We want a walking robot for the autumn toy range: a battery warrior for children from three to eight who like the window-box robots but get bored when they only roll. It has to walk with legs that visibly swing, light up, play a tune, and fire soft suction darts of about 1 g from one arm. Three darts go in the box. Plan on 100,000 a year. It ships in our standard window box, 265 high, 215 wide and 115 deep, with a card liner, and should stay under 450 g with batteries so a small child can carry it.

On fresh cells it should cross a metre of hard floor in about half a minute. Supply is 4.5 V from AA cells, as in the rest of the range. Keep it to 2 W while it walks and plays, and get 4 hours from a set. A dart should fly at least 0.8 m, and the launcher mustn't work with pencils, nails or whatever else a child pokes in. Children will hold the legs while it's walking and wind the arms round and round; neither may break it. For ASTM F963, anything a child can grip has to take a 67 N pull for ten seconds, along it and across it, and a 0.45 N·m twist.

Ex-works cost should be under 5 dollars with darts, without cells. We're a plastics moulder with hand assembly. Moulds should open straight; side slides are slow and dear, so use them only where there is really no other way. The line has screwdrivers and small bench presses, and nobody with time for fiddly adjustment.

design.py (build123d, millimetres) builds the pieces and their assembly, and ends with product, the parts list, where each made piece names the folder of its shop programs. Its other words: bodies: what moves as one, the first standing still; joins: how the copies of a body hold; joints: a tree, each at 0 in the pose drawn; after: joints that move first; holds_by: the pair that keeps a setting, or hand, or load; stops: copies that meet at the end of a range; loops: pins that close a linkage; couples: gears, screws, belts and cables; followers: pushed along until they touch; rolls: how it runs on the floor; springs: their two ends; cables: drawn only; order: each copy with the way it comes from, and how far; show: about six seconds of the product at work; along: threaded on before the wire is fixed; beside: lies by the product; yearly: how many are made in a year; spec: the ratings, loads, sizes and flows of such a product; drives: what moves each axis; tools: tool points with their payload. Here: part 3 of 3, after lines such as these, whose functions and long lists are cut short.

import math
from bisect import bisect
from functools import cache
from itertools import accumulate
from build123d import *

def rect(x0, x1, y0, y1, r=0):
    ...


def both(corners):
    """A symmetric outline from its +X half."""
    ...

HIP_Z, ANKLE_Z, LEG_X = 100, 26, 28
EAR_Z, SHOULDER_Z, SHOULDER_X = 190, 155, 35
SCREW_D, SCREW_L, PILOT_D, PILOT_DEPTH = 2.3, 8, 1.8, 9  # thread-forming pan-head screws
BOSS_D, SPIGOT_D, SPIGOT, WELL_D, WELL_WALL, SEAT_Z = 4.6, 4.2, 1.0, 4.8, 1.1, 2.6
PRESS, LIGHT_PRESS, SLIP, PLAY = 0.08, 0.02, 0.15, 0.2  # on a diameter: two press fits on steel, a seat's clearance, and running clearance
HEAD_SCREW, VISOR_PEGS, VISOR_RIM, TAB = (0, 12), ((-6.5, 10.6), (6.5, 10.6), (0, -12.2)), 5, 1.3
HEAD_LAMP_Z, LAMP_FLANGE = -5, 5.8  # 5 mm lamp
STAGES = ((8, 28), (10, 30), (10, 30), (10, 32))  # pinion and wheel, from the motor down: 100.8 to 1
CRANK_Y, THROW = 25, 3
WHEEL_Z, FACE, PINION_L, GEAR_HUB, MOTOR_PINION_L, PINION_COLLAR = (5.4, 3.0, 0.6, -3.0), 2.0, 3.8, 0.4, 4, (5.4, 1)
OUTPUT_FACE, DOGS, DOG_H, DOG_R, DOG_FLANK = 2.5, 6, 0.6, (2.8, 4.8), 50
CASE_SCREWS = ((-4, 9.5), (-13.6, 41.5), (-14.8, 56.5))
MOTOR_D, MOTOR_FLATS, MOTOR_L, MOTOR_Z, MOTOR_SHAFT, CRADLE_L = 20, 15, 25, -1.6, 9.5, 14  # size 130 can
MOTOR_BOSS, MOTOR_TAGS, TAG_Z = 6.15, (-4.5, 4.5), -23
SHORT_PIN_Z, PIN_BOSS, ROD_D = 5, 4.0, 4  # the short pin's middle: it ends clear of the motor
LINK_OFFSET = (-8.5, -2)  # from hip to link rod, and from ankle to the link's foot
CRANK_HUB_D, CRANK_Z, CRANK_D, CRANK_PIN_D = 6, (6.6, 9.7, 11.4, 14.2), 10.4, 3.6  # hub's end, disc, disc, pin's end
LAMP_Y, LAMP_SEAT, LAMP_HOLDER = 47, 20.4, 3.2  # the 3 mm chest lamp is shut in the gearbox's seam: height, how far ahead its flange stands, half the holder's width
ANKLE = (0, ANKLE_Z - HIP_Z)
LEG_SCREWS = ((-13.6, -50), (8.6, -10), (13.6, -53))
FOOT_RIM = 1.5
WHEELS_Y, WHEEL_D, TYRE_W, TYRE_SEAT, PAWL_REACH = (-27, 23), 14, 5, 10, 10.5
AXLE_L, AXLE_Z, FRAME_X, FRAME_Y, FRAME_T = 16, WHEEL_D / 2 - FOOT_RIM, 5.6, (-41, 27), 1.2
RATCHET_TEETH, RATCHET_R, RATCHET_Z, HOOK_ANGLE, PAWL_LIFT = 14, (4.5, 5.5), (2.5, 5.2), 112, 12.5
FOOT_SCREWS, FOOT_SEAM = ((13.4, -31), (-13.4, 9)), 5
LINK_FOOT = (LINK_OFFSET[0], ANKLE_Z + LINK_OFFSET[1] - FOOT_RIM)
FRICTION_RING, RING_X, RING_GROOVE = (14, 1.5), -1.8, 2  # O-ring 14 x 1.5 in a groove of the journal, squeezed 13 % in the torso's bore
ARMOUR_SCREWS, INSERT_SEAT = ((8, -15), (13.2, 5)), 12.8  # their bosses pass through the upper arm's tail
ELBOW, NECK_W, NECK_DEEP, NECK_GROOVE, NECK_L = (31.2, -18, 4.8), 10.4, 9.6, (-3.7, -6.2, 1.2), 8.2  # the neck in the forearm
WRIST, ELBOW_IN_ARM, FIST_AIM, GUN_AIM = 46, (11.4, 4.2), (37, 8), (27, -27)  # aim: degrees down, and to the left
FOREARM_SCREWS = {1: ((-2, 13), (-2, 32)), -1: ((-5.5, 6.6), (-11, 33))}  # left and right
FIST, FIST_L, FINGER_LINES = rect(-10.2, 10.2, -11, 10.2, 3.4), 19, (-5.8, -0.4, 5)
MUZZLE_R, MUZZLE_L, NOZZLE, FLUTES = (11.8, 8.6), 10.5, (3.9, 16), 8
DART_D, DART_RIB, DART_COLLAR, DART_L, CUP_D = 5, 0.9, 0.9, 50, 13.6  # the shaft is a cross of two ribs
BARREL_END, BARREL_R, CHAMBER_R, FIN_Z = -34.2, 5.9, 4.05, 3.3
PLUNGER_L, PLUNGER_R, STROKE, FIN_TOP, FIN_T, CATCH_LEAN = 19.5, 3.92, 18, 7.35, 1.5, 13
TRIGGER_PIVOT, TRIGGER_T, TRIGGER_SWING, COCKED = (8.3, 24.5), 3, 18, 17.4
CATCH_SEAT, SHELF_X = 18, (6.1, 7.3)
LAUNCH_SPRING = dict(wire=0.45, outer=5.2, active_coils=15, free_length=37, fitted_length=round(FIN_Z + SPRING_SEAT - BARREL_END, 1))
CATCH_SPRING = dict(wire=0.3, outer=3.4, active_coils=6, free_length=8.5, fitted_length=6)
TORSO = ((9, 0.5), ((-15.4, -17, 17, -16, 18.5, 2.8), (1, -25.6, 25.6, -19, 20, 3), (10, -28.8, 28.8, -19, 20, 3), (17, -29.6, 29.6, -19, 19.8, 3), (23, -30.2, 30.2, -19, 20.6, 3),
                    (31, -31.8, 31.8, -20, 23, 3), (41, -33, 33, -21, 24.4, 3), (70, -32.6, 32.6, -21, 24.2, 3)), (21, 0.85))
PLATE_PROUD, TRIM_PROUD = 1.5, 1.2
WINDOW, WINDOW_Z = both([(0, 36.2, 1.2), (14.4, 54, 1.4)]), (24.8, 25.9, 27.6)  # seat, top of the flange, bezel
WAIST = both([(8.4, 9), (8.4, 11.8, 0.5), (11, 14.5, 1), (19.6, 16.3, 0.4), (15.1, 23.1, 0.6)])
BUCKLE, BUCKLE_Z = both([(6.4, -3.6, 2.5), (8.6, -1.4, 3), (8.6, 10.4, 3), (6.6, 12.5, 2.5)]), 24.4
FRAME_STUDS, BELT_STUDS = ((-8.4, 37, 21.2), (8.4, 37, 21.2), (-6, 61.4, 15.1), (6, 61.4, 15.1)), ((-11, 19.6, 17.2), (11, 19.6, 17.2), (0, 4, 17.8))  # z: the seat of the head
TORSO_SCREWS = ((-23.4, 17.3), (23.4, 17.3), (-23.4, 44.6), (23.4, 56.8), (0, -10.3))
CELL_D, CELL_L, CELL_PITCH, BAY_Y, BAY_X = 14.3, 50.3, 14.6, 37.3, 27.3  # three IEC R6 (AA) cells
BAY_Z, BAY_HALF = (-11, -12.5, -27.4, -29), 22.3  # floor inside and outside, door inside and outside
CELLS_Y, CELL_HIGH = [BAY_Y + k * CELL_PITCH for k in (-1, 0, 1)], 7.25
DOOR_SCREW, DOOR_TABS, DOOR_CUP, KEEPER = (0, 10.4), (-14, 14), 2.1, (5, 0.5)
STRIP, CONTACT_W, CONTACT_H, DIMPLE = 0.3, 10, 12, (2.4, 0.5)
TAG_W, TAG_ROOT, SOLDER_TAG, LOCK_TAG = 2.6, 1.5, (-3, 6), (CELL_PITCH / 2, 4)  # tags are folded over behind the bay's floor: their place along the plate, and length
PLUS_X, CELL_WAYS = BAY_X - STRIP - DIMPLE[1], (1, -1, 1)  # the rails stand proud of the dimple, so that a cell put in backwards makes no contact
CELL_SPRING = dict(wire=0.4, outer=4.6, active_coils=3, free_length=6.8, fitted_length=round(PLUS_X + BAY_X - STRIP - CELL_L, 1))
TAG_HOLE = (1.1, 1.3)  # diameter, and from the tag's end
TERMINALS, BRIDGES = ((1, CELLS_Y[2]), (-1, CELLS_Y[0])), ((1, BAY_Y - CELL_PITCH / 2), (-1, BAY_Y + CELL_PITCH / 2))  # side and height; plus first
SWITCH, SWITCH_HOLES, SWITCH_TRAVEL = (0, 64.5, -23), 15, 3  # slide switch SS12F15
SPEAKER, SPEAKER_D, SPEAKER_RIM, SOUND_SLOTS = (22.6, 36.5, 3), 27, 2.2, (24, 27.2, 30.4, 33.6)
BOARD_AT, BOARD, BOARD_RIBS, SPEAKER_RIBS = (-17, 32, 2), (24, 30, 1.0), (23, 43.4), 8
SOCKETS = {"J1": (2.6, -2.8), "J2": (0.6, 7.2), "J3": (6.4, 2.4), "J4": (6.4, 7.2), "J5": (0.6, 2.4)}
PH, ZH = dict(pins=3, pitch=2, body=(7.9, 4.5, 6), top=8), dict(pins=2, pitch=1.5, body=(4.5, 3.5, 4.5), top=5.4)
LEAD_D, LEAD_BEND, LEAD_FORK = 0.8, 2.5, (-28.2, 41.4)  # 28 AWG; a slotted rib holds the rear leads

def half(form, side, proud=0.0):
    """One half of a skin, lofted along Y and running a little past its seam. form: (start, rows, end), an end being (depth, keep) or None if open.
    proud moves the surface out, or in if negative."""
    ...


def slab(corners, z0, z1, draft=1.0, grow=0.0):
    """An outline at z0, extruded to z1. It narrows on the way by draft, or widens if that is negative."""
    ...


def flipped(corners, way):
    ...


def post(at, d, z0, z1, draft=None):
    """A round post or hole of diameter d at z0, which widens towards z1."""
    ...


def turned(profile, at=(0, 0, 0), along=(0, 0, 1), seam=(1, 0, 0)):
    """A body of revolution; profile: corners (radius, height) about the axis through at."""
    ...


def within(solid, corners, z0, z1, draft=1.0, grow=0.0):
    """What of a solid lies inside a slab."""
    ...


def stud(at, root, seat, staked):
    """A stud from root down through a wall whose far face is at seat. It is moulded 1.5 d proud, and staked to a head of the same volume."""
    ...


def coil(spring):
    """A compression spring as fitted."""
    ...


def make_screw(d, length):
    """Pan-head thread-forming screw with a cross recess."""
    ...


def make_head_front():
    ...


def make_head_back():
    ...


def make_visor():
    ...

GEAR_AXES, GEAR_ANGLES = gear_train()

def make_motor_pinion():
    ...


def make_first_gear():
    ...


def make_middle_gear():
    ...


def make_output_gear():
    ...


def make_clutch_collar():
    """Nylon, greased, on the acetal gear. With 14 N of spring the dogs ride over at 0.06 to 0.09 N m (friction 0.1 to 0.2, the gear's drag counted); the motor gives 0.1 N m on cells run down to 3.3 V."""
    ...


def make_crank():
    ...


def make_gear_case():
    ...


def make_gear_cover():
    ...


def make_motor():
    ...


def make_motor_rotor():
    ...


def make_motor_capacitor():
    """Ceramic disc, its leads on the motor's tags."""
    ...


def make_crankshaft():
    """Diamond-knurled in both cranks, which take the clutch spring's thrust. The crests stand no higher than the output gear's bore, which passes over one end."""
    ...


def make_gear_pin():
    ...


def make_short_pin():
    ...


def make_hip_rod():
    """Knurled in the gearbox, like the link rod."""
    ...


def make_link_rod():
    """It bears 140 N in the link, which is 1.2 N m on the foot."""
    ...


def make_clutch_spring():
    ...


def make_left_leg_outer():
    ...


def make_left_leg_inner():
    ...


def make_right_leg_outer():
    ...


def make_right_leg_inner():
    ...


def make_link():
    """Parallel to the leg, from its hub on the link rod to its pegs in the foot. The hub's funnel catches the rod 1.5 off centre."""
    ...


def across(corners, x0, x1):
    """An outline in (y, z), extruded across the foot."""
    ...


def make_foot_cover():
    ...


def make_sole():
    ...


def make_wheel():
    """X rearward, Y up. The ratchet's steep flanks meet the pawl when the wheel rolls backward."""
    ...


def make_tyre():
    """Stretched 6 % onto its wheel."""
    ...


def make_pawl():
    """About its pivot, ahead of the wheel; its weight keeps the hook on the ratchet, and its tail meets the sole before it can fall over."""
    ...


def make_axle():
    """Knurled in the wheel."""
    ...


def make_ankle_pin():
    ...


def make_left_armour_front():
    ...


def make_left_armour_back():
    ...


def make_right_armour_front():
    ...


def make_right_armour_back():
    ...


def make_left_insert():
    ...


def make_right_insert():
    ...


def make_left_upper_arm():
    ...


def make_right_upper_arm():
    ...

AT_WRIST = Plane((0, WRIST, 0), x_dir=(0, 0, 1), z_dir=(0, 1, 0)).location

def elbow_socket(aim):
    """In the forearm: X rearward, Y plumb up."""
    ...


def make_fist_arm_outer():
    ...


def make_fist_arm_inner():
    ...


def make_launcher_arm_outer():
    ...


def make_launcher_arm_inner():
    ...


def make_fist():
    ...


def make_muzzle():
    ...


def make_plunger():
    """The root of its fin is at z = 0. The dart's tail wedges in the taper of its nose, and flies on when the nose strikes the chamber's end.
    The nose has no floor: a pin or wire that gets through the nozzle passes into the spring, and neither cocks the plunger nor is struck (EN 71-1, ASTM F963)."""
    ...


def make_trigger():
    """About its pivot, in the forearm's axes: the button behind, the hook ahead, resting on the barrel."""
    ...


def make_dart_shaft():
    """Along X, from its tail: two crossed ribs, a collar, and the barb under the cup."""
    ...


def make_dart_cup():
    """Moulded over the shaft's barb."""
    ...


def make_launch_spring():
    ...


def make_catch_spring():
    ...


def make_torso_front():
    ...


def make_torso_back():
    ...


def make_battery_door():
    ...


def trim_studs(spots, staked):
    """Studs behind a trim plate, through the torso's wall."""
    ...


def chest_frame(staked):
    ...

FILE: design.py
def make_chest_frame():
    return chest_frame(True)


def make_chest_window():
    seat, flange, top = WINDOW_Z
    with BuildPart() as part:
        add([slab(WINDOW, seat, flange - 0.05, 0, 0.9), slab(WINDOW, seat, top + 0.1)])
        add(slab(WINDOW, seat, top - 1.1, 3, -1.2), mode=Mode.SUBTRACT)
    return part.part


def buckle_room(wall):
    return slab(BUCKLE, BUCKLE_Z - wall, 15, -2, -0.3 - wall)


def belt_plate(staked):
    with BuildPart() as part:
        add(within(half(TORSO, 1, TRIM_PROUD), WAIST, 10, 30, 1, 0.05))
        add(within(half(TORSO, 1, TRIM_PROUD + 0.5), both([(17.4, 18.6, 0.3), (14.7, 22.7, 0.3)]), 10, 30))
        add(slab(BUCKLE, BUCKLE_Z - 0.8, 18, -1, -0.1) + slab(BUCKLE, BUCKLE_Z - 0.8, BUCKLE_Z, 40, -0.1))
        add([half(TORSO, 1, 0.04), buckle_room(1.3)], mode=Mode.SUBTRACT)
        add([*trim_studs(BELT_STUDS[:2], staked), stud(BELT_STUDS[2][:2], BUCKLE_Z - 1, BELT_STUDS[2][2], staked)])
    return part.part


def make_belt_plate():
    return belt_plate(True)


# ---------------------------------------------------------------- electrics
def contact_outline(dimples, tag=None):
    """X along the bay's end wall, Y up from its floor. tag: its place and length."""
    wide = max(dimples) + CONTACT_W / 2
    plate = rect(-wide, wide, 0, CONTACT_H, 0.5)
    if not tag:
        return plate
    x0, x1 = tag[0] - TAG_W / 2, tag[0] + TAG_W / 2
    return [plate[0], (x0, 0), (x0, -tag[1], 0.5), (x1, -tag[1], 0.5), (x1, 0), *plate[1:]]


def tag_end(tag):
    """How far a folded tag reaches from the bay's end wall."""
    return 2 * STRIP + tag[1] - (TAG_ROOT - STRIP) - 0.75 * math.pi * STRIP


def contact(dimples, tag, eye, folded=True):
    """A plate with a dimple for each cell: the cell's plus bears on it, and at minus it centres the spring.
    Its tag passes through the bay's floor and is folded over inward, which locks the plate in. eye: a lead is soldered to it."""
    (top, high), (x, length) = DIMPLE, tag
    cone = lambda at, z: turned([(0, z), (top / 2 + high, z), (top / 2, z + high), (0, z + high)], (at, CELL_HIGH, 0))
    with BuildPart() as part:
        add([slab(contact_outline(dimples, None if folded else tag), 0, STRIP, 0), *(cone(at, STRIP) for at in dimples)])
        add([cone(at, 0) for at in dimples], mode=Mode.SUBTRACT)
        if folded:
            under, end = -TAG_ROOT - STRIP, tag_end(tag)
            add(across([(0, 0), (0, STRIP), (-TAG_ROOT, STRIP, STRIP), (-TAG_ROOT, end), (under, end), (under, 0, 2 * STRIP)], x - TAG_W / 2, x + TAG_W / 2))
        if eye:
            with Locations(Plane.XZ.location * Pos(x, tag_end(tag) - TAG_HOLE[1], TAG_ROOT) if folded else Pos(x, TAG_HOLE[1] - length)):
                Cylinder(TAG_HOLE[0] / 2, 1, mode=Mode.SUBTRACT)
    return part.part


def make_terminal():
    return contact((0,), SOLDER_TAG, True)


def make_bridge_contact():
    return contact((-CELL_PITCH / 2, CELL_PITCH / 2), LOCK_TAG, False)


def make_cell_spring():
    """2.8 N on the shortest cell, 4.3 N on the longest."""
    return coil(CELL_SPRING)


def make_screw_keeper():
    """It grips the thread of the door's screw, which so stays in the door."""
    with BuildPart() as part:
        add(turned(rect(SCREW_D / 2, KEEPER[0] / 2, 0, KEEPER[1])))
    return part.part


def make_cell():
    with BuildPart() as part:
        add(turned([(0, 0), (6.75, 0), (CELL_D / 2, 0.5), (CELL_D / 2, 48.6), (6.75, 49.1), (2.55, 49.1), (2.55, CELL_L), (0, CELL_L)]))
    return part.part


def make_switch():
    """The knob's side is +Z."""
    with BuildPart() as part:
        add([slab(rect(-9.75, 9.75, -2.8, 2.8, 1), -0.5, 0, 0), slab(rect(-5.25, 5.25, -2.8, 2.8), -5, 0, 0), *(slab(rect(x - 0.7, x + 0.7, -0.2, 0.2), -7.6, -5, 0) for x in (-3, 0, 3))])
        add(slab(rect(-1.5 - SWITCH_TRAVEL / 2, 1.5 + SWITCH_TRAVEL / 2, -1.55, 1.55), -3.05, 0, 0), mode=Mode.SUBTRACT)
        add(slab(rect(-3.1 - SWITCH_TRAVEL / 2, 3.1 + SWITCH_TRAVEL / 2, -2.25, 2.25), -3.05, -0.55, 0), mode=Mode.SUBTRACT)
        with Locations([(way * SWITCH_HOLES / 2, 0) for way in (1, -1)]):
            Hole(1.1)
    return part.part


def make_switch_knob():
    with BuildPart() as part:
        add([slab(rect(-1.5, 1.5, -1.5, 1.5), -1, 8, 0), slab(rect(-3, 3, -2.2, 2.2), -3, -0.6, 0)])
    return part.part


def make_speaker():
    """Its cone faces +Z."""
    r = SPEAKER_D / 2
    with BuildPart() as part:
        add(turned([(0, -1.4), (4, -1.6), (r - 1.4, -0.4), (r - 1.4, 0), (r, 0), (r, -SPEAKER_RIM), (6.5, -SPEAKER_RIM - 0.4), (6.5, -5), (0, -5)]))
        add([slab(rect(8.4, 10.4, y - 0.8, y + 0.8), -SPEAKER_RIM - 1, -SPEAKER_RIM, 0) for y in (-2, 2)])
    return part.part


def make_lamp(d, high):
    with BuildPart() as part:
        add([post((0, 0), d + 0.8, 0, 1, 0), post((0, 0), d, 1, high - d / 2, 0), slab(rect(-1.5, 1.5, -0.25, 0.25), -4, 0, 0)])
        with Locations((0, 0, high - d / 2)):
            Sphere(d / 2)
    return part.part


def make_board():
    with BuildPart() as part:
        with BuildSketch():
            Rectangle(*BOARD[:2])
        extrude(amount=BOARD[2])
    return part.part


def header(kind):
    """A JST top-entry header, with the groove for the plug's key."""
    (long, wide, high), wall = kind["body"], 0.5
    with BuildPart() as part:
        add(slab(rect(-long / 2, long / 2, -wide / 2, wide / 2), 0, high, 0))
        add([slab(rect(-long / 2, long / 2, -wide / 2, wide / 2), 1.4, high, 0, -wall), slab(rect(-0.4, 0.4, 0, wide), 2.4, high, 0)], mode=Mode.SUBTRACT)
    return part.part


def housing(kind):
    """Its plug, a friction fit."""
    (long, wide, high), wall = kind["body"], 0.5
    with BuildPart() as part:
        add([slab(rect(-long / 2, long / 2, -wide / 2, wide / 2), 1.4, high, 0, LIGHT_PRESS - wall), slab(rect(-0.35, 0.35, 0, wide / 2 - 0.05), 2.6, high, 0)])
        add(slab(rect(-long / 2, long / 2, 0.35 - wide / 2, wide / 2 - 0.05), high, kind["top"], 0))
    return part.part


def make_socket():
    return header(ZH)


def make_power_socket():
    return header(PH)


def make_plug():
    return housing(ZH)


def make_power_plug():
    return housing(PH)


def make_friction_ring():
    with BuildPart() as part:
        Torus(sum(FRICTION_RING) / 2, FRICTION_RING[1] / 2)
    return part.part


# ---------------------------------------------------------------- places
FRONT, SIDE, OVER = Plane.XZ.location, Plane.YZ.location, Rot(180, 0, 0)
HANDS = {"left": 1, "right": -1}
TORSO_AT, BOX_AT, HEAD_AT = Pos(0, 0, HIP_Z) * FRONT, Pos(0, 0, HIP_Z) * SIDE, Pos(0, 0, EAR_Z) * FRONT
LEG_AT = {way: Pos(way * LEG_X, 0, HIP_Z) * SIDE for way in (1, -1)}
FOOT_AT = {way: Pos(way * LEG_X, 0, FOOT_RIM) for way in (1, -1)}
ARM_AT = {way: Pos(way * SHOULDER_X, 0, SHOULDER_Z) * FRONT for way in (1, -1)}
FOREARM_AT = {way: Pos(way * (SHOULDER_X + ELBOW[0]), -ELBOW[2], SHOULDER_Z + ELBOW[1]) * Rot(0, 0, aim[1]) * SIDE * elbow_socket(aim).inverse()
              for way, aim in ((1, FIST_AIM), (-1, GUN_AIM))}
GUN_AT = FOREARM_AT[-1] * AT_WRIST
GEAR_AT = [BOX_AT * Pos(*at) * Rot(0, 0, angle) for at, angle in zip(GEAR_AXES, GEAR_ANGLES)]
MOTOR_AT = BOX_AT * Pos(*GEAR_AXES[0], MOTOR_Z)
WHEEL_AT = [FOOT_AT[way] * Pos(0, y, AXLE_Z) * SIDE for way in (1, -1) for y in WHEELS_Y]
PAWL_AT = [at * Pos(-PAWL_REACH, 0) for at in WHEEL_AT]
CARD_AT = TORSO_AT * Plane(BOARD_AT, x_dir=(0, 0, 1), z_dir=(-1, 0, 0)).location
SOCKET_AT = [CARD_AT * Pos(*at, BOARD[2]) for at in SOCKETS.values()]
CELL_AT = [TORSO_AT * Pos(0, y, BAY_Z[1] - CELL_HIGH) * Rot(0, 90 * way, 0) * Pos(0, 0, PLUS_X - CELL_L) for y, way in zip(CELLS_Y, CELL_WAYS)]
SWITCH_AT = TORSO_AT * Pos(*SWITCH) * OVER
SPEAKER_AT = TORSO_AT * Plane(SPEAKER, x_dir=(0, 1, 0), z_dir=(1, 0, 0)).location
CHEST_LAMP_AT, HEAD_LAMP_AT = TORSO_AT * Pos(0, LAMP_Y, LAMP_SEAT) * Rot(0, 0, 90), HEAD_AT * Pos(0, 0, HEAD_LAMP_Z)
DART_TILT = math.degrees(math.atan((CUP_D - DART_D) / 2 / (DART_L + 7.7)))
DART_AT = [Pos(84 + fan / 1.4, 38, DART_D / 2 - 0.04) * Rot(0, 0, fan - 90) * Rot(0, -DART_TILT, 0) for fan in (-10, 0, 10)]


def contact_at(way, y):
    return TORSO_AT * Plane((way * BAY_X, y, BAY_Z[1]), x_dir=(0, way, 0), z_dir=(-way, 0, 0)).location


def screws_in(frame, spots, side=-1):
    """Places of the screws whose heads sit in the wells of that half."""
    return [frame * Pos(*at, side * SEAT_Z) * (OVER if side < 0 else Location()) for at in spots]


SCREWS_AT = {
    "gearbox": screws_in(BOX_AT, CASE_SCREWS), "head": screws_in(HEAD_AT, [HEAD_SCREW]), "torso": screws_in(TORSO_AT, TORSO_SCREWS),
    "door": [TORSO_AT * Pos(*DOOR_SCREW, BAY_Z[3] + DOOR_CUP) * OVER],
    **{f"{hand} leg": screws_in(LEG_AT[way], LEG_SCREWS, -way) for hand, way in HANDS.items()},
    **{f"{hand} foot": screws_in(FOOT_AT[way] * Pos(0, 0, FOOT_SEAM), FOOT_SCREWS) for hand, way in HANDS.items()},
    **{f"{hand} forearm": screws_in(FOREARM_AT[way], FOREARM_SCREWS[way], way) for hand, way in HANDS.items()},
    **{f"{hand} armour": screws_in(ARM_AT[way], flipped(ARMOUR_SCREWS, way)) for hand, way in HANDS.items()},
}

if __name__ == "__main__":
    screw, small_screw, cell, socket, plug = make_screw(SCREW_D, SCREW_L), make_screw(2, 5), make_cell(), make_socket(), make_plug()
    middle_gear, crank, gear_pin, axle, ankle_pin, link = make_middle_gear(), make_crank(), make_gear_pin(), make_axle(), make_ankle_pin(), make_link()
    foot_cover, sole, wheel, tyre, pawl = make_foot_cover(), make_sole(), make_wheel(), make_tyre(), make_pawl()
    terminal, bridge, cell_spring = make_terminal(), make_bridge_contact(), make_cell_spring()
    ring, dart_shaft, dart_cup = make_friction_ring(), make_dart_shaft(), make_dart_cup()
    assembly = Compound(children=[
        TORSO_AT * make_torso_back(),  # Torso back-1
        TORSO_AT * make_torso_front(),  # Torso front-1
        TORSO_AT * make_chest_frame(),  # Chest frame-1
        TORSO_AT * make_chest_window(),  # Chest window-1
        TORSO_AT * make_belt_plate(),  # Belt plate-1
        TORSO_AT * make_battery_door(),  # Battery door-1
        HEAD_AT * make_head_front(),  # Head front-1
        HEAD_AT * make_head_back(),  # Head back-1
        HEAD_AT * make_visor(),  # Visor-1
        BOX_AT * make_gear_case(),  # Gear case-1
        BOX_AT * make_gear_cover(),  # Gear cover-1
        MOTOR_AT * make_motor(),  # Motor-1
        MOTOR_AT * make_motor_rotor(),  # Motor rotor-1
        MOTOR_AT * make_motor_capacitor(),  # Motor capacitor-1
        GEAR_AT[0] * Pos(0, 0, MOTOR_Z + MOTOR_SHAFT - MOTOR_PINION_L - 0.1) * make_motor_pinion(),  # Motor pinion-1
        GEAR_AT[1] * Pos(0, 0, WHEEL_Z[0]) * make_first_gear(),  # First gear-1
        *[GEAR_AT[k] * Pos(0, 0, WHEEL_Z[k - 1]) * middle_gear for k in (2, 3)],  # Middle gear
        GEAR_AT[4] * Pos(0, 0, WHEEL_Z[3]) * make_output_gear(),  # Output gear-1
        GEAR_AT[4] * Pos(0, 0, WHEEL_Z[3]) * make_clutch_collar(),  # Clutch collar-1
        GEAR_AT[4] * Pos(0, 0, WHEEL_Z[3] + OUTPUT_FACE) * make_clutch_spring(),  # Clutch spring-1
        GEAR_AT[4] * make_crankshaft(),  # Crankshaft-1
        *[GEAR_AT[4] * turn * crank for turn in (Location(), OVER)],  # Crank
        GEAR_AT[1] * Pos(0, 0, SHORT_PIN_Z) * make_short_pin(),  # Short pin-1
        *[at * gear_pin for at in GEAR_AT[2:4]],  # Gear pin
        BOX_AT * make_hip_rod(),  # Hip rod-1
        BOX_AT * Pos(*LINK_OFFSET) * make_link_rod(),  # Link rod-1
        LEG_AT[1] * make_left_leg_outer(),  # Left leg outer-1
        LEG_AT[1] * make_left_leg_inner(),  # Left leg inner-1
        LEG_AT[-1] * make_right_leg_outer(),  # Right leg outer-1
        LEG_AT[-1] * make_right_leg_inner(),  # Right leg inner-1
        *[at * Pos(*LINK_OFFSET) * link for at in LEG_AT.values()],  # Link

        *[at * Pos(*ANKLE) * ankle_pin for at in LEG_AT.values()],  # Ankle pin
        *[at * foot_cover for at in FOOT_AT.values()],  # Foot cover
        *[at * sole for at in FOOT_AT.values()],  # Sole
        *[at * wheel for at in WHEEL_AT],  # Wheel
        *[at * axle for at in WHEEL_AT],  # Axle
        *[at * tyre for at in WHEEL_AT],  # Tyre
        *[at * pawl for at in PAWL_AT],  # Pawl
        ARM_AT[1] * make_left_armour_front(),  # Left armour front-1
        ARM_AT[1] * make_left_armour_back(),  # Left armour back-1
        ARM_AT[1] * make_left_insert(),  # Left insert-1
        ARM_AT[1] * make_left_upper_arm(),  # Left upper arm-1
        ARM_AT[-1] * make_right_armour_front(),  # Right armour front-1
        ARM_AT[-1] * make_right_armour_back(),  # Right armour back-1
        ARM_AT[-1] * make_right_insert(),  # Right insert-1
        ARM_AT[-1] * make_right_upper_arm(),  # Right upper arm-1
        *[Pos(way * (SHOULDER_X + RING_X), 0, SHOULDER_Z) * SIDE * ring for way in (1, -1)],  # Friction ring
        FOREARM_AT[1] * make_fist_arm_outer(),  # Fist arm outer-1
        FOREARM_AT[1] * make_fist_arm_inner(),  # Fist arm inner-1
        FOREARM_AT[1] * AT_WRIST * make_fist(),  # Fist-1
        FOREARM_AT[-1] * make_launcher_arm_outer(),  # Launcher arm outer-1
        FOREARM_AT[-1] * make_launcher_arm_inner(),  # Launcher arm inner-1
        GUN_AT * make_muzzle(),  # Muzzle-1
        GUN_AT * Pos(0, 0, FIN_Z) * make_plunger(),  # Plunger-1
        GUN_AT * Pos(0, 0, BARREL_END) * make_launch_spring(),  # Launch spring-1
        FOREARM_AT[-1] * Pos(*TRIGGER_PIVOT) * make_trigger(),  # Trigger-1
        FOREARM_AT[-1] * Pos(SHELF_X[1], CATCH_SEAT) * SIDE * make_catch_spring(),  # Catch spring-1
        *[contact_at(*spot) * terminal for spot in TERMINALS],  # Terminal
        *[contact_at(*spot) * bridge for spot in BRIDGES],  # Bridge contact
        *[at * cell for at in CELL_AT],  # Cell
        *[at * Pos(0, 0, -CELL_SPRING["fitted_length"]) * cell_spring for at in CELL_AT],  # Cell spring
        TORSO_AT * Pos(*DOOR_SCREW, BAY_Z[2] + DOOR_CUP) * make_screw_keeper(),  # Screw keeper-1
        SWITCH_AT * make_switch(),  # Switch-1
        SWITCH_AT * Pos(-SWITCH_TRAVEL / 2, 0) * make_switch_knob(),  # Switch knob-1
        *[SWITCH_AT * Pos(way * SWITCH_HOLES / 2, 0, -0.5) * OVER * small_screw for way in (1, -1)],  # Switch screw
        SPEAKER_AT * make_speaker(),  # Speaker-1
        CHEST_LAMP_AT * make_lamp(3, 5.16),  # Chest lamp-1
        HEAD_LAMP_AT * make_lamp(5, 8.6),  # Visor lamp-1
        CARD_AT * make_board(),  # Board-1
        SOCKET_AT[0] * make_power_socket(),  # Power socket-1
        SOCKET_AT[0] * make_power_plug(),  # Power plug-1
        *[at * socket for at in SOCKET_AT[1:]],  # Socket
        *[at * plug for at in SOCKET_AT[1:]],  # Plug
        *[at * screw for group in SCREWS_AT.values() for at in group],  # Screw
        *[at * dart_shaft for at in DART_AT],  # Dart shaft
        *[at * Pos(DART_L, 0) * SIDE * dart_cup for at in DART_AT],  # Dart cup
    ])


# ---------------------------------------------------------------- product
def spot(frame, *at):
    return [round(v, 3) for v in (frame * Pos(*at, *[0] * (3 - len(at)))).position]


def way_of(frame, *along):
    return [round(b - a, 4) for a, b in zip((frame * Pos()).position, (frame * Pos(*along)).position)]


def screws(group):
    first = sum(len(places) for places in list(SCREWS_AT.values())[:list(SCREWS_AT).index(group)])
    return [f"Screw-{first + k + 1}" for k in range(len(SCREWS_AT[group]))]


def copies(name, count):
    return [f"{name}-{k + 1}" for k in range(count)]


def made(material, finish, *names, **words):
    return {name: {"folder": name.lower().replace(" ", "_"), "material": material, "finish": finish, **words} for name in names}


def put(what, way=None, travel=40, **words):
    return {"put": [what] if isinstance(what, str) else what, **({"from": way, "travel": travel} if way else {}), **words}


def hinge(name, on, at, axis=(1, 0, 0), moves=None, **words):
    return {"name": name, "type": "hinge", "on": on, "moves": moves or name, "at": at, "axis": list(axis), **words}


LEFT, RIGHT, AHEAD, BEHIND, ABOVE, BELOW = [1, 0, 0], [-1, 0, 0], [0, -1, 0], [0, 1, 0], [0, 0, 1], [0, 0, -1]
WHEELS = [f"{hand} {end} wheel" for hand in HANDS for end in ("front", "rear")]
PAWLS = [name.replace("wheel", "pawl") for name in WHEELS]
GEARS = [("rotor", "Motor pinion-1"), ("first gear", "First gear-1"), ("second gear", "Middle gear-1"), ("third gear", "Middle gear-2"), ("crank", "Output gear-1")]
MINUS_PLATES = ("Terminal-2", "Bridge contact-1", "Bridge contact-2")
SOCKET_COPIES, PLUG_COPIES = ["Power socket-1", *copies("Socket", 4)], ["Power plug-1", *copies("Plug", 4)]
MOTOR_NAME = "130 brushed DC motor with knurled shaft, 4.5 V, 9000 rpm at 0.9 mN m and 0.35 A, 1.0 A stalled"
SWITCH_NAME = "slide switch SS12F15G8, 0.5 A 50 V"
WHITE, BLUE, SMOKE, NATURAL = "#f2f1ee plastic", "#5b80b4 paint", "#1a1a1e plastic", "#e9e6dc plastic"
HIP_SWING = round(math.degrees(math.asin(THROW / CRANK_Y)), 1)
BARREL, TOY_PULL, TOY_TWIST = way_of(GUN_AT, 0, 0, 1), 67, 0.45


def leg_steps(hand, way):
    n, name, out = (3 - way) // 2, hand.title(), [way, 0, 0]
    wheels = (2 * n - 1, 2 * n)
    return [*({"group": f"wheel {k}", "steps": [put(f"Wheel-{k}"), put(f"Tyre-{k}", RIGHT, 12), put(f"Axle-{k}", LEFT, 20)]} for k in wheels),
            {"group": f"{hand} foot", "steps": [put(f"Sole-{n}"), *(put(f"@wheel {k}", ABOVE) for k in wheels), put([f"Pawl-{k}" for k in wheels], ABOVE), put(f"Link-{n}", ABOVE),
                                                put(f"Foot cover-{n}", ABOVE, 105), put(screws(f"{hand} foot"), BELOW, 15), put(f"Ankle pin-{n}", out, 50)]},
            {"group": f"{hand} leg", "steps": [put(f"{name} leg inner-1"), put(f"@{hand} foot", out, 60), put(f"{name} leg outer-1", out), put(screws(f"{hand} leg"), [-way, 0, 0], 30)]}]


def arm_steps(hand, way, kind, inside):
    name, out = hand.title(), way_of(FOREARM_AT[way], 0, 0, way)
    return [{"group": f"{hand} armour", "steps": [put(f"{name} armour front-1"), put(f"{name} insert-1", AHEAD, 10)]},
            {"group": f"{hand} arm", "steps": [put(f"{kind} arm inner-1"), put(f"{name} upper arm-1", path=[[10 * v for v in out], [0, 0, 30]]), *(put(piece, out) for piece in inside),
                                               put(f"{kind} arm outer-1", out), put(screws(f"{hand} forearm"), out, 25), put(f"{name} armour back-1", BEHIND), put(f"@{hand} armour", AHEAD, 20),
                                               put(screws(f"{hand} armour"), BEHIND, 25), put(f"Friction ring-{(3 - way) // 2}", [-way, 0, 0], 10)]}]


# Supply: 4.5 V from three AA cells; 0.3 A walking and playing (the motor, lightly loaded, 0.2 A), 0.6 A while the clutch slips, 1.35 A at most (motor starting or jammed, speaker's peak, lamps); 28 AWG leads.
#   power rail: plus terminal - the switch's end lug, as a tie point - J1 (2 A) - resettable fuse F1, 0.75 A; minus terminal - J1
#   logic rail, 30 mA: slide switch (0.5 A; the stop) - J1 - R6 - D2 - voice chip U1. With it off, R7 holds the motor's transistor off and all is dark and silent
#   motor: power rail - resettable fuse F2 (holds 0.35 A, trips at 0.7 A; a jam draws 0.8 A) - J2 (1 A) - transistor Q2 (5 A), with diode and 100 nF; U1 ends each walk after a minute
#   speaker: power rail, U1 and transistor Q1 by J3; chest lamp: U1 by J4; visor lamp: U1 by J5
def lead(colour, *corners):
    """A lead from corner to corner in the torso's axes, with round bends."""
    points = [(TORSO_AT * Pos(*corner)).position for corner in corners]
    ways = [(b - a).normalized() for a, b in zip(points, points[1:])]
    stations = [(points[0], ways[0])]
    for point, into, away in zip(points[1:], ways, ways[1:]):
        leg = LEAD_BEND * math.tan(math.radians(into.get_angle(away)) / 2)
        stations += [(point - into * leg, into), (point + away * leg, away)]
    stations.append((points[-1], ways[-1]))
    return {"d": LEAD_D, "finish": f"{colour} plastic", "through": [["torso", [round(v, 2) for v in at], [round(v, 3) for v in way]] for at, way in stations]}


def to_plug(name, pin, x):
    """The last corner of a lead, at x, and its end in the plug."""
    (u, v), kind = SOCKETS[name], PH if name == "J1" else ZH
    y, z = BOARD_AT[1] + v, BOARD_AT[2] + u + (pin - (kind["pins"] + 1) / 2) * kind["pitch"]
    return (x, y, z), (BOARD_AT[0] - BOARD[2] - kind["top"], y, z)


def solder_eye(way, y):
    return way * (BAY_X - tag_end(SOLDER_TAG) + TAG_HOLE[1]), y + way * SOLDER_TAG[0], BAY_Z[1] + TAG_ROOT + STRIP + LEAD_D / 2


def behind_motor(lane, y):
    """Corners from the channel over the battery bay, down behind the motor and through the slotted rib; lane 0 lies outermost and deepest."""
    x, z = -25.4 + 1.1 * lane, -10.3 + 0.95 * lane
    return (x, y, -12.4), (x, 61.4, -10.2), (x, 53.2 - 0.7 * lane, -10.2), (LEAD_FORK[0], 48.6 - 0.7 * lane, z)


TAG_X, TAG_Y, SWITCH_PINS = MOTOR_Z + TAG_Z - 0.2, GEAR_AXES[0][1] + MOTOR_FLATS / 2 + 1.2, SWITCH[2] + 7.6
PLUS_EYE, MINUS_EYE = (solder_eye(*terminal) for terminal in TERMINALS)
CABLES = [  # all lie in the back shell or on the gearbox: none goes to the chest
    lead("red", PLUS_EYE, (16.5, *PLUS_EYE[1:]), (16.5, 62.6, -10.3), (10, 64.5, -12.4), (3.4, 64.5, -12.4), (3.4, 64.5, SWITCH_PINS)),
    lead("red", (2.6, 64.5, SWITCH_PINS), (2.6, 65.6, -12.4), *behind_motor(0, 65.6), (LEAD_FORK[0], 39.6, -10.3), (-27.6, 31.6, -7.4), *to_plug("J1", 2, -28.8)),
    lead("orange", (0, 64.5, SWITCH_PINS), (0, 64.5, -12.4), *behind_motor(1, 64.5), (LEAD_FORK[0], 39.6, -9.35), (-28.4, 32.8, -5), (-28.8, 32.4, 3), *to_plug("J1", 3, -28.8)),
    lead("black", MINUS_EYE, (-20.8, *MINUS_EYE[1:]), (-20.8, 24.4, -4.6), (-27.4, 23.4, -3), *to_plug("J1", 1, -29.1)),
    *(lead(colour, (TAG_X, TAG_Y, z - GEAR_AXES[0][0]), (x, 64.6, 8.4), (x, 58.8, 12.2), (x, 51, 12.2), (out, 45, low), *to_plug("J2", pin, out))
      for pin, colour, z, x, out, low in zip((1, 2), ("red", "blue"), MOTOR_TAGS, (-27.2, -25.6), (-28.2, -27.2), (1.85, 3.6))),
    *(lead("yellow", (SPEAKER[0] - SPEAKER_RIM - 1, SPEAKER[1] + 9.4, SPEAKER[2] + z), (x, SPEAKER[1] + 9.4, SPEAKER[2] + z), (x - 1, y, 17.2), (-20.2, y, 17.2), (out, y - 1, 13.2), *to_plug("J3", pin, out))
      for pin, z, x, y, out in ((1, -2, 14.6, 34.9, -27), (2, 2, 15.8, 35.9, -25.9))),
    *(lead(colour, (-0.25, LAMP_Y + leg, 17.8), (x, LAMP_Y + leg, 17.8), (x - 4, y, 17.8), (-20.6, y, 17.2), (out, y, 13.2), *to_plug("J4", pin, out))
      for pin, colour, leg, x, y, out in ((1, "white", -1.2, -6.4, 38.7, -27.2), (2, "green", 1.2, -7.4, 39.8, -26))),
    *(lead(colour, (x, EAR_Z - HIP_Z, HEAD_LAMP_Z - 4), (x, EAR_Z - HIP_Z, -12.4), (x, 80, -12.4), (x, 73.6, -0.6), (x, 66.6, -1.6), (x, 66.6, z), (down + 6.2, 66.6, z), (down, 60.6 + 1.2 * pin, -10.2),
           *behind_motor(lane, 0)[2:], (LEAD_FORK[0], 39.6, level), (out, 35.6, rise), *to_plug("J5", pin, out))
      for pin, colour, x, z, lane, down, level, out, rise in ((2, "white", 0.6, -10.6, 2, -23.2, -8.4, -28.2, -4.6), (1, "green", -0.6, -9.4, 3, -22.1, -7.45, -26.6, -3.2))),
]

product = {
    "name": "Super Warrior 817 walking toy robot with dart launcher",
    "yearly": 100000,
    "pieces": {
        **made("ABS", WHITE, "Torso back", "Torso front", "Battery door", "Head back", "Left leg outer", "Left leg inner", "Right leg outer", "Right leg inner", "Foot cover", "Sole",
               "Left armour front", "Left armour back", "Right armour front", "Right armour back", "Fist arm outer", "Fist arm inner", "Fist", "Launcher arm outer", "Launcher arm inner"),
        **made("ABS", WHITE, "Head front", set=True),
        **made("ABS", BLUE, "Chest frame", "Belt plate", set=True),
        **made("ABS", "#a9adb3 paint", "Left upper arm", "Right upper arm"),
        **made("ABS", "black plastic", "Muzzle", "Gear case", "Gear cover"),
        **made("PC", SMOKE, "Visor", "Chest window"),
        **made("PC", SMOKE, "Left insert", "Right insert", set=True),
        **made("acetal (POM)", NATURAL, "Motor pinion", "First gear", "Middle gear", "Output gear", "Crank", "Link", "Wheel", "Pawl", "Plunger", "Trigger"),
        **made("PA6", NATURAL, "Clutch collar"),
        **made("rubber NR", "black rubber", "Tyre"),
        **made("PP", "#d5d8e2 plastic", "Dart shaft"),
        **made("TPE", "#d8452b plastic", "Dart cup"),
        **made("cold-heading steel C10C", "nickel", "Crankshaft", "Short pin", "Gear pin", "Axle", "Hip rod", "Link rod", "Ankle pin"),
        **made("spring steel", "steel", "Clutch spring", "Launch spring", "Catch spring"),
        **made("spring steel", "nickel", "Cell spring"),
        **made("brass C260", "nickel", "Terminal", "Bridge contact", set=True),
        **made("FR4", "green", "Board"),
        "Motor": {"bought": MOTOR_NAME, "finish": "zinc steel", "material": "steel", "grams": 10},
        "Motor rotor": {"bought": MOTOR_NAME, "finish": "steel", "material": "steel", "grams": 5},
        "Motor capacitor": {"bought": "ceramic disc capacitor 100 nF 50 V", "finish": "#c8782d plastic", "grams": 0.2},
        "Switch": {"bought": SWITCH_NAME, "finish": "nickel", "grams": 0.9},
        "Switch knob": {"bought": SWITCH_NAME, "finish": "black plastic", "grams": 0.2},
        "Speaker": {"bought": "speaker 27 mm 8 ohm 0.5 W", "finish": "zinc steel", "grams": 4.5},
        "Socket": {"bought": "JST B2B-ZR header, 2 pins, 1 A", "finish": NATURAL, "material": "PA6", "grams": 0.1},
        "Plug": {"bought": "JST ZHR-2 plug, 2 pins, 1 A", "finish": NATURAL, "material": "PA6", "grams": 0.1},
        "Power socket": {"bought": "JST B3B-PH-K header, 3 pins, 2 A", "finish": NATURAL, "material": "PA6", "grams": 0.2},
        "Power plug": {"bought": "JST PHR-3 plug, 3 pins, 2 A", "finish": NATURAL, "material": "PA6", "grams": 0.2},
        "Screw keeper": {"bought": "nylon retaining washer for a 2.3 screw, 5 x 0.5", "finish": NATURAL, "material": "PA6", "grams": 0.01},
        "Chest lamp": {"bought": "LED 3"}, "Visor lamp": {"bought": "LED 5"}, "Cell": {"bought": "CELL AA", "grams": 23},
        "Friction ring": {"bought": "ORING 14x1.5"}, "Screw": {"bought": "TAPPING 2.3x8"}, "Switch screw": {"bought": "TAPPING 2x5"},
    },
    "bodies": {
        "torso": ["Torso back-1"],
        "switch": ["Switch knob-1"],
        "rotor": ["Motor rotor-1", "Motor pinion-1"],
        **{name: [gear] for name, gear in GEARS[1:4]},
        "crank": ["Crankshaft-1", "Output gear-1", "Clutch collar-1", "Clutch spring-1", "Crank-1", "Crank-2"],
        **{f"{hand} leg": [f"{hand.title()} leg outer-1", f"{hand.title()} leg inner-1", f"Ankle pin-{n}", *screws(f"{hand} leg")] for n, hand in enumerate(HANDS, 1)},
        **{f"{hand} link": [f"Link-{n}"] for n, hand in enumerate(HANDS, 1)},
        **{f"{hand} foot": [f"Foot cover-{n}", f"Sole-{n}", *screws(f"{hand} foot")] for n, hand in enumerate(HANDS, 1)},
        **{name: [f"Wheel-{n}", f"Tyre-{n}", f"Axle-{n}"] for n, name in enumerate(WHEELS, 1)},
        **{name: [f"Pawl-{n}"] for n, name in enumerate(PAWLS, 1)},
        "left arm": ["Left armour front-1", "Left armour back-1", "Left insert-1", "Left upper arm-1", "Fist arm outer-1", "Fist arm inner-1", "Fist-1", "Friction ring-1",
                     *screws("left forearm"), *screws("left armour")],
        "right arm": ["Right armour front-1", "Right armour back-1", "Right insert-1", "Right upper arm-1", "Launcher arm outer-1", "Launcher arm inner-1", "Muzzle-1", "Friction ring-2",
                      "Launch spring-1", "Catch spring-1", *screws("right forearm"), *screws("right armour")],
        "plunger": ["Plunger-1"],
        "trigger": ["Trigger-1"],
    },
    "joins": [
        ["Visor lamp-1", "Head back-1", "glue"],
        ["Head front-1", "Visor-1", "stake"], ["Chest frame-1", "Torso front-1", "stake"], ["Belt plate-1", "Torso front-1", "stake"],
        *([f"{hand} insert-1", f"{hand} armour front-1", "stake"] for hand in ("Left", "Right")),
        ["Motor capacitor-1", "Motor-1", "solder"],
        ["Motor-1", "Gear cover-1", "press"],
        # Motor shaft, crankshaft, rods and axles are knurled where plastic is pressed on, and drawn smooth
        ["Motor pinion-1", "Motor rotor-1", "press"],
        *([piece, "Crankshaft-1", "press"] for piece in ("Crank-1", "Crank-2", "Clutch collar-1")),
        *([piece, "Gear case-1", "press"] for piece in ("Hip rod-1", "Link rod-1")),
        *([f"{piece}-{n}", f"Wheel-{n}", "press"] for piece in ("Tyre", "Axle") for n in range(1, 5)),  # the tyres are stretched on
        *([socket, "Board-1", "solder"] for socket in SOCKET_COPIES),
        *([plug, socket, "press"] for plug, socket in zip(PLUG_COPIES, SOCKET_COPIES)),  # held by their contacts and a small bump
        *([plate, "Torso back-1", "stake"] for plate in ("Terminal-1", *MINUS_PLATES)),  # by their folded tags
        *([spring, plate, "solder"] for spring, plate in zip(copies("Cell spring", 3), MINUS_PLATES)),
        *([cup, shaft, "overmould"] for cup, shaft in zip(copies("Dart cup", 3), copies("Dart shaft", 3))),
    ],
    "joints": [
        {"name": "switch", "type": "slide", "on": "torso", "moves": "switch", "at": spot(SWITCH_AT), "axis": LEFT, "range": [0, SWITCH_TRAVEL], "holds_by": ["Switch knob-1", "Switch-1"]},
        *(hinge(name, "torso", spot(at)) for (name, _), at in zip(GEARS[::-1], GEAR_AT[::-1])),
        *(hinge(f"{hand} hip", "torso", spot(LEG_AT[way]), moves=f"{hand} leg", range=[-HIP_SWING, HIP_SWING]) for hand, way in HANDS.items()),
        *(hinge(f"{hand} ankle", f"{hand} leg", spot(LEG_AT[way], *ANKLE), moves=f"{hand} foot", range=[-HIP_SWING, HIP_SWING]) for hand, way in HANDS.items()),
        *(hinge(f"{hand} link", "torso", spot(LEG_AT[way], *LINK_OFFSET), range=[-HIP_SWING, HIP_SWING]) for hand, way in HANDS.items()),
        *(hinge(name, f"{name.split()[0]} foot", spot(at)) for name, at in zip(WHEELS, WHEEL_AT)),
        *(hinge(name, f"{name.split()[0]} foot", spot(at), range=[-1, PAWL_LIFT]) for name, at in zip(PAWLS, PAWL_AT)),
        # No lead enters an arm, so the shoulders turn all round and have no stop to break
        *(hinge(f"{hand} shoulder", "torso", spot(ARM_AT[way]), moves=f"{hand} arm", holds_by=[f"Friction ring-{n}", "Torso back-1"])
          for n, (hand, way) in enumerate(HANDS.items(), 1)),
        hinge("trigger", "right arm", spot(FOREARM_AT[-1], *TRIGGER_PIVOT), way_of(FOREARM_AT[-1], 0, 0, -1), range=[0, TRIGGER_SWING]),
        {"name": "plunger", "type": "slide", "on": "right arm", "moves": "plunger", "at": spot(GUN_AT), "axis": [-v for v in BARREL], "range": [0, STROKE], "after": {"trigger": TRIGGER_SWING}},
    ],
    "stops": [
        {"joint": "plunger", "at": 0, "between": ["Plunger-1", "Muzzle-1"]}, {"joint": "plunger", "at": STROKE, "between": ["Plunger-1", "Launcher arm inner-1"]},
        {"joint": "trigger", "at": 0, "between": ["Trigger-1", "Muzzle-1"]}, {"joint": "trigger", "at": TRIGGER_SWING, "between": ["Trigger-1", "Launcher arm inner-1"]},
        *({"joint": name, "at": PAWL_LIFT, "between": [f"Pawl-{n}", f"Sole-{(n + 1) // 2}"]} for n, name in enumerate(PAWLS, 1)),
    ],
    "loops": [
        *({"between": [f"{hand} leg", "crank"], "type": "slot", "along": ABOVE, "at": [way * CRANK_Z[3], 0, HIP_Z + CRANK_Y + way * THROW], "axis": LEFT} for hand, way in HANDS.items()),
        *({"between": [f"{hand} link", f"{hand} foot"], "at": spot(FOOT_AT[way], 0, *LINK_FOOT), "axis": LEFT} for hand, way in HANDS.items()),
    ],
    "couples": [{"follows": fast[0], "drive": slow[0], "ratio": -wheel_teeth / pinion_teeth, "between": [fast[1], slow[1]]}
                for fast, slow, (pinion_teeth, wheel_teeth) in list(zip(GEARS, GEARS[1:], STAGES))[::-1]],
    "followers": [{"joint": name, "between": [f"Pawl-{n}", f"Wheel-{n}"], "toward": -1} for n, name in enumerate(PAWLS, 1)],
    "rolls": {"along": AHEAD, "wheels": [[name, f"Tyre-{n}"] for n, name in enumerate(WHEELS, 1)]},
    "springs": [
        {"copy": "Launch spring-1", "from": ["right arm", spot(GUN_AT, 0, 0, BARREL_END)], "to": ["plunger", spot(GUN_AT, 0, 0, BARREL_END + LAUNCH_SPRING["fitted_length"])]},
        {"copy": "Catch spring-1", "from": ["right arm", spot(FOREARM_AT[-1], SHELF_X[1], CATCH_SEAT)], "to": ["trigger", spot(FOREARM_AT[-1], SHELF_X[1] + CATCH_SPRING["fitted_length"], CATCH_SEAT)]},
    ],
    # 0.9 mN m x 100.8 at 66 % through four greased stages, at 89 rpm; the peak is where the clutch slips.
    "drives": [{"joint": "crank", "by": ["Motor-1", "Motor rotor-1"], "rated": 0.06, "peak": 0.09, "speed": 535, "brake": False}],
    "tools": [{"on": "Muzzle-1", "at": spot(GUN_AT, 0, 0, NOZZLE[1]), "payload_kg": 0.001}],
    "cables": CABLES,
    "beside": [*copies("Dart shaft", 3), *copies("Dart cup", 3)],
    # The leads are soldered to their parts first, and to the terminals' tags once these are folded. They are plugged in over the open back shell, before arms and chest go on
    "order": [
        {"group": "motor", "steps": [put(["Motor-1", "Motor rotor-1"]), put("Motor pinion-1", LEFT, 10), put("Motor capacitor-1", ABOVE, 10)]},
        {"group": "crankshaft", "steps": [put("Crankshaft-1"), put("Crank-1", LEFT, 10)]},  # this crank's hub then holds the shaft upright in the case while the clutch is stacked on it
        {"group": "gearbox", "steps": [put("Gear case-1"), put(["Short pin-1", "Gear pin-1", "Gear pin-2"], RIGHT, 20), *(put(gear, RIGHT, 25) for _, gear in GEARS[1:4]), put("@crankshaft", LEFT, 25),
                                       *(put(piece, RIGHT, 25) for piece in ("Clutch spring-1", "Output gear-1", "Clutch collar-1", "Chest lamp-1")),
                                       put("Gear cover-1", RIGHT, 20), put(screws("gearbox"), RIGHT, 20), put("Crank-2", RIGHT, 10), put("@motor", RIGHT, 30),
                                       put(["Hip rod-1", "Link rod-1"], LEFT, 50)]},
        *leg_steps("left", 1), *leg_steps("right", -1),
        {"group": "chassis", "steps": [put("@gearbox"), put("@left leg", LEFT), put("@right leg", RIGHT)]},
        {"group": "barrel", "steps": [put("Muzzle-1"), put("Plunger-1", [-v for v in BARREL], 45), put("Launch spring-1", [-v for v in BARREL], 45)]},
        {"group": "catch", "steps": [put("Trigger-1"), put("Catch spring-1", way_of(FOREARM_AT[-1], -1, 0, 0), 10)]},
        *arm_steps("left", 1, "Fist", ["Fist-1"]), *arm_steps("right", -1, "Launcher", ["@barrel", "@catch"]),
        {"group": "face", "steps": [put("Head front-1"), put("Visor-1", BEHIND, 25)]},
        {"group": "head", "steps": [put("Head back-1"), put("Visor lamp-1", AHEAD, 15), put("@face", AHEAD, 20), put(screws("head"), BEHIND, 25)]},
        {"group": "chest", "steps": [put("Torso front-1"), put("Chest window-1", AHEAD, 10), put(["Chest frame-1", "Belt plate-1"], AHEAD, 20)]},
        {"group": "board", "steps": [put("Board-1"), put(SOCKET_COPIES, RIGHT, 10)]},
        *({"group": f"minus {n}", "steps": [put(plate), put(f"Cell spring-{n}", [way, 0, 0], 10)]} for n, (plate, way) in enumerate(zip(MINUS_PLATES, CELL_WAYS), 1)),
        put("Torso back-1"), put("Terminal-1", BEHIND, 25), *(put(f"@minus {n}", BEHIND, 25) for n in (1, 2, 3)),
        put(["Switch-1", "Switch knob-1"], AHEAD), put(copies("Switch screw", 2), AHEAD, 30), put("Speaker-1", AHEAD), put("@chassis", AHEAD, 60), put("@board", AHEAD), put(PLUG_COPIES, RIGHT, 20),
        put("@left arm", AHEAD), put("@right arm", AHEAD), put("@head", AHEAD), put("@chest", AHEAD, 60), put(screws("torso"), BEHIND), *(put(cell, BEHIND, 20) for cell in copies("Cell", 3)),
        put("Screw keeper-1", BEHIND, 10), put("Battery door-1", path=[[0, 0.5, -2.4], [0, 20, 0]], turn={"at": spot(TORSO_AT, 0, BAY_Y + BAY_HALF, BAY_Z[3]), "axis": LEFT, "angle": 12}), put(screws("door"), BEHIND, 15),
        *({"group": f"dart {n}", "steps": [put(f"Dart shaft-{n}"), put(f"Dart cup-{n}", way_of(at, 1, 0, 0), 10)]} for n, at in enumerate(DART_AT, 1)),  # in the mould
        *(put(f"@dart {n}", ABOVE, 10) for n in (1, 2, 3)),
    ],
    "show": [
        {"move": {"switch": SWITCH_TRAVEL}, "light": True, "seconds": 0.3},
        {"move": {"crank": 1440, "roll": 120}, "seconds": 2.7, "steady": True},
        {"move": {"right shoulder": -GUN_AIM[0] - 10, "left shoulder": -80}, "seconds": 1},
        {"move": {"trigger": TRIGGER_SWING}, "seconds": 0.2}, {"move": {"plunger": COCKED + PLAY}, "seconds": 0.5}, {"move": {"trigger": 0}, "seconds": 0.3},
        {"move": {"trigger": TRIGGER_SWING}, "seconds": 0.3}, {"move": {"plunger": 0}, "seconds": 0.1},
        {"move": {"trigger": 0, "right shoulder": 0, "left shoulder": 0}, "seconds": 0.9},
    ],
    # Loads, none of them lasting: the toy standards pull for ten seconds on whatever a child can grip, along it and across it, and twist it.
    # Pulled fore or aft, an arm swings into line and a leg goes to its stop; pulled sideways, an arm takes the whole moment.
    "spec": {"grams": 380, "size": [None, None, 210], "volts": 4.5, "watts": 2, "run_hours": 4,
             "loads": [{"on": "Head front-1", "newtons": TOY_PULL, "way": ABOVE, "at": spot(HEAD_AT)},
                       *({"on": "Ankle pin-1", "newtons": TOY_PULL, "way": way, "at": spot(LEG_AT[1], *ANKLE)} for way in (BELOW, AHEAD)),
                       {"joint": "left ankle", "newton_metres": TOY_TWIST},
                       *({"on": hand, "newtons": TOY_PULL, "way": way, "at": at}
                         for hand, out, at in (("Fist-1", LEFT, spot(FOREARM_AT[1] * AT_WRIST, 0, 0, FIST_L)), ("Muzzle-1", RIGHT, spot(GUN_AT, 0, 0, MUZZLE_L)))
                         for way in (list(Vector(0, at[1], at[2] - SHOULDER_Z).normalized()), out))]},
}
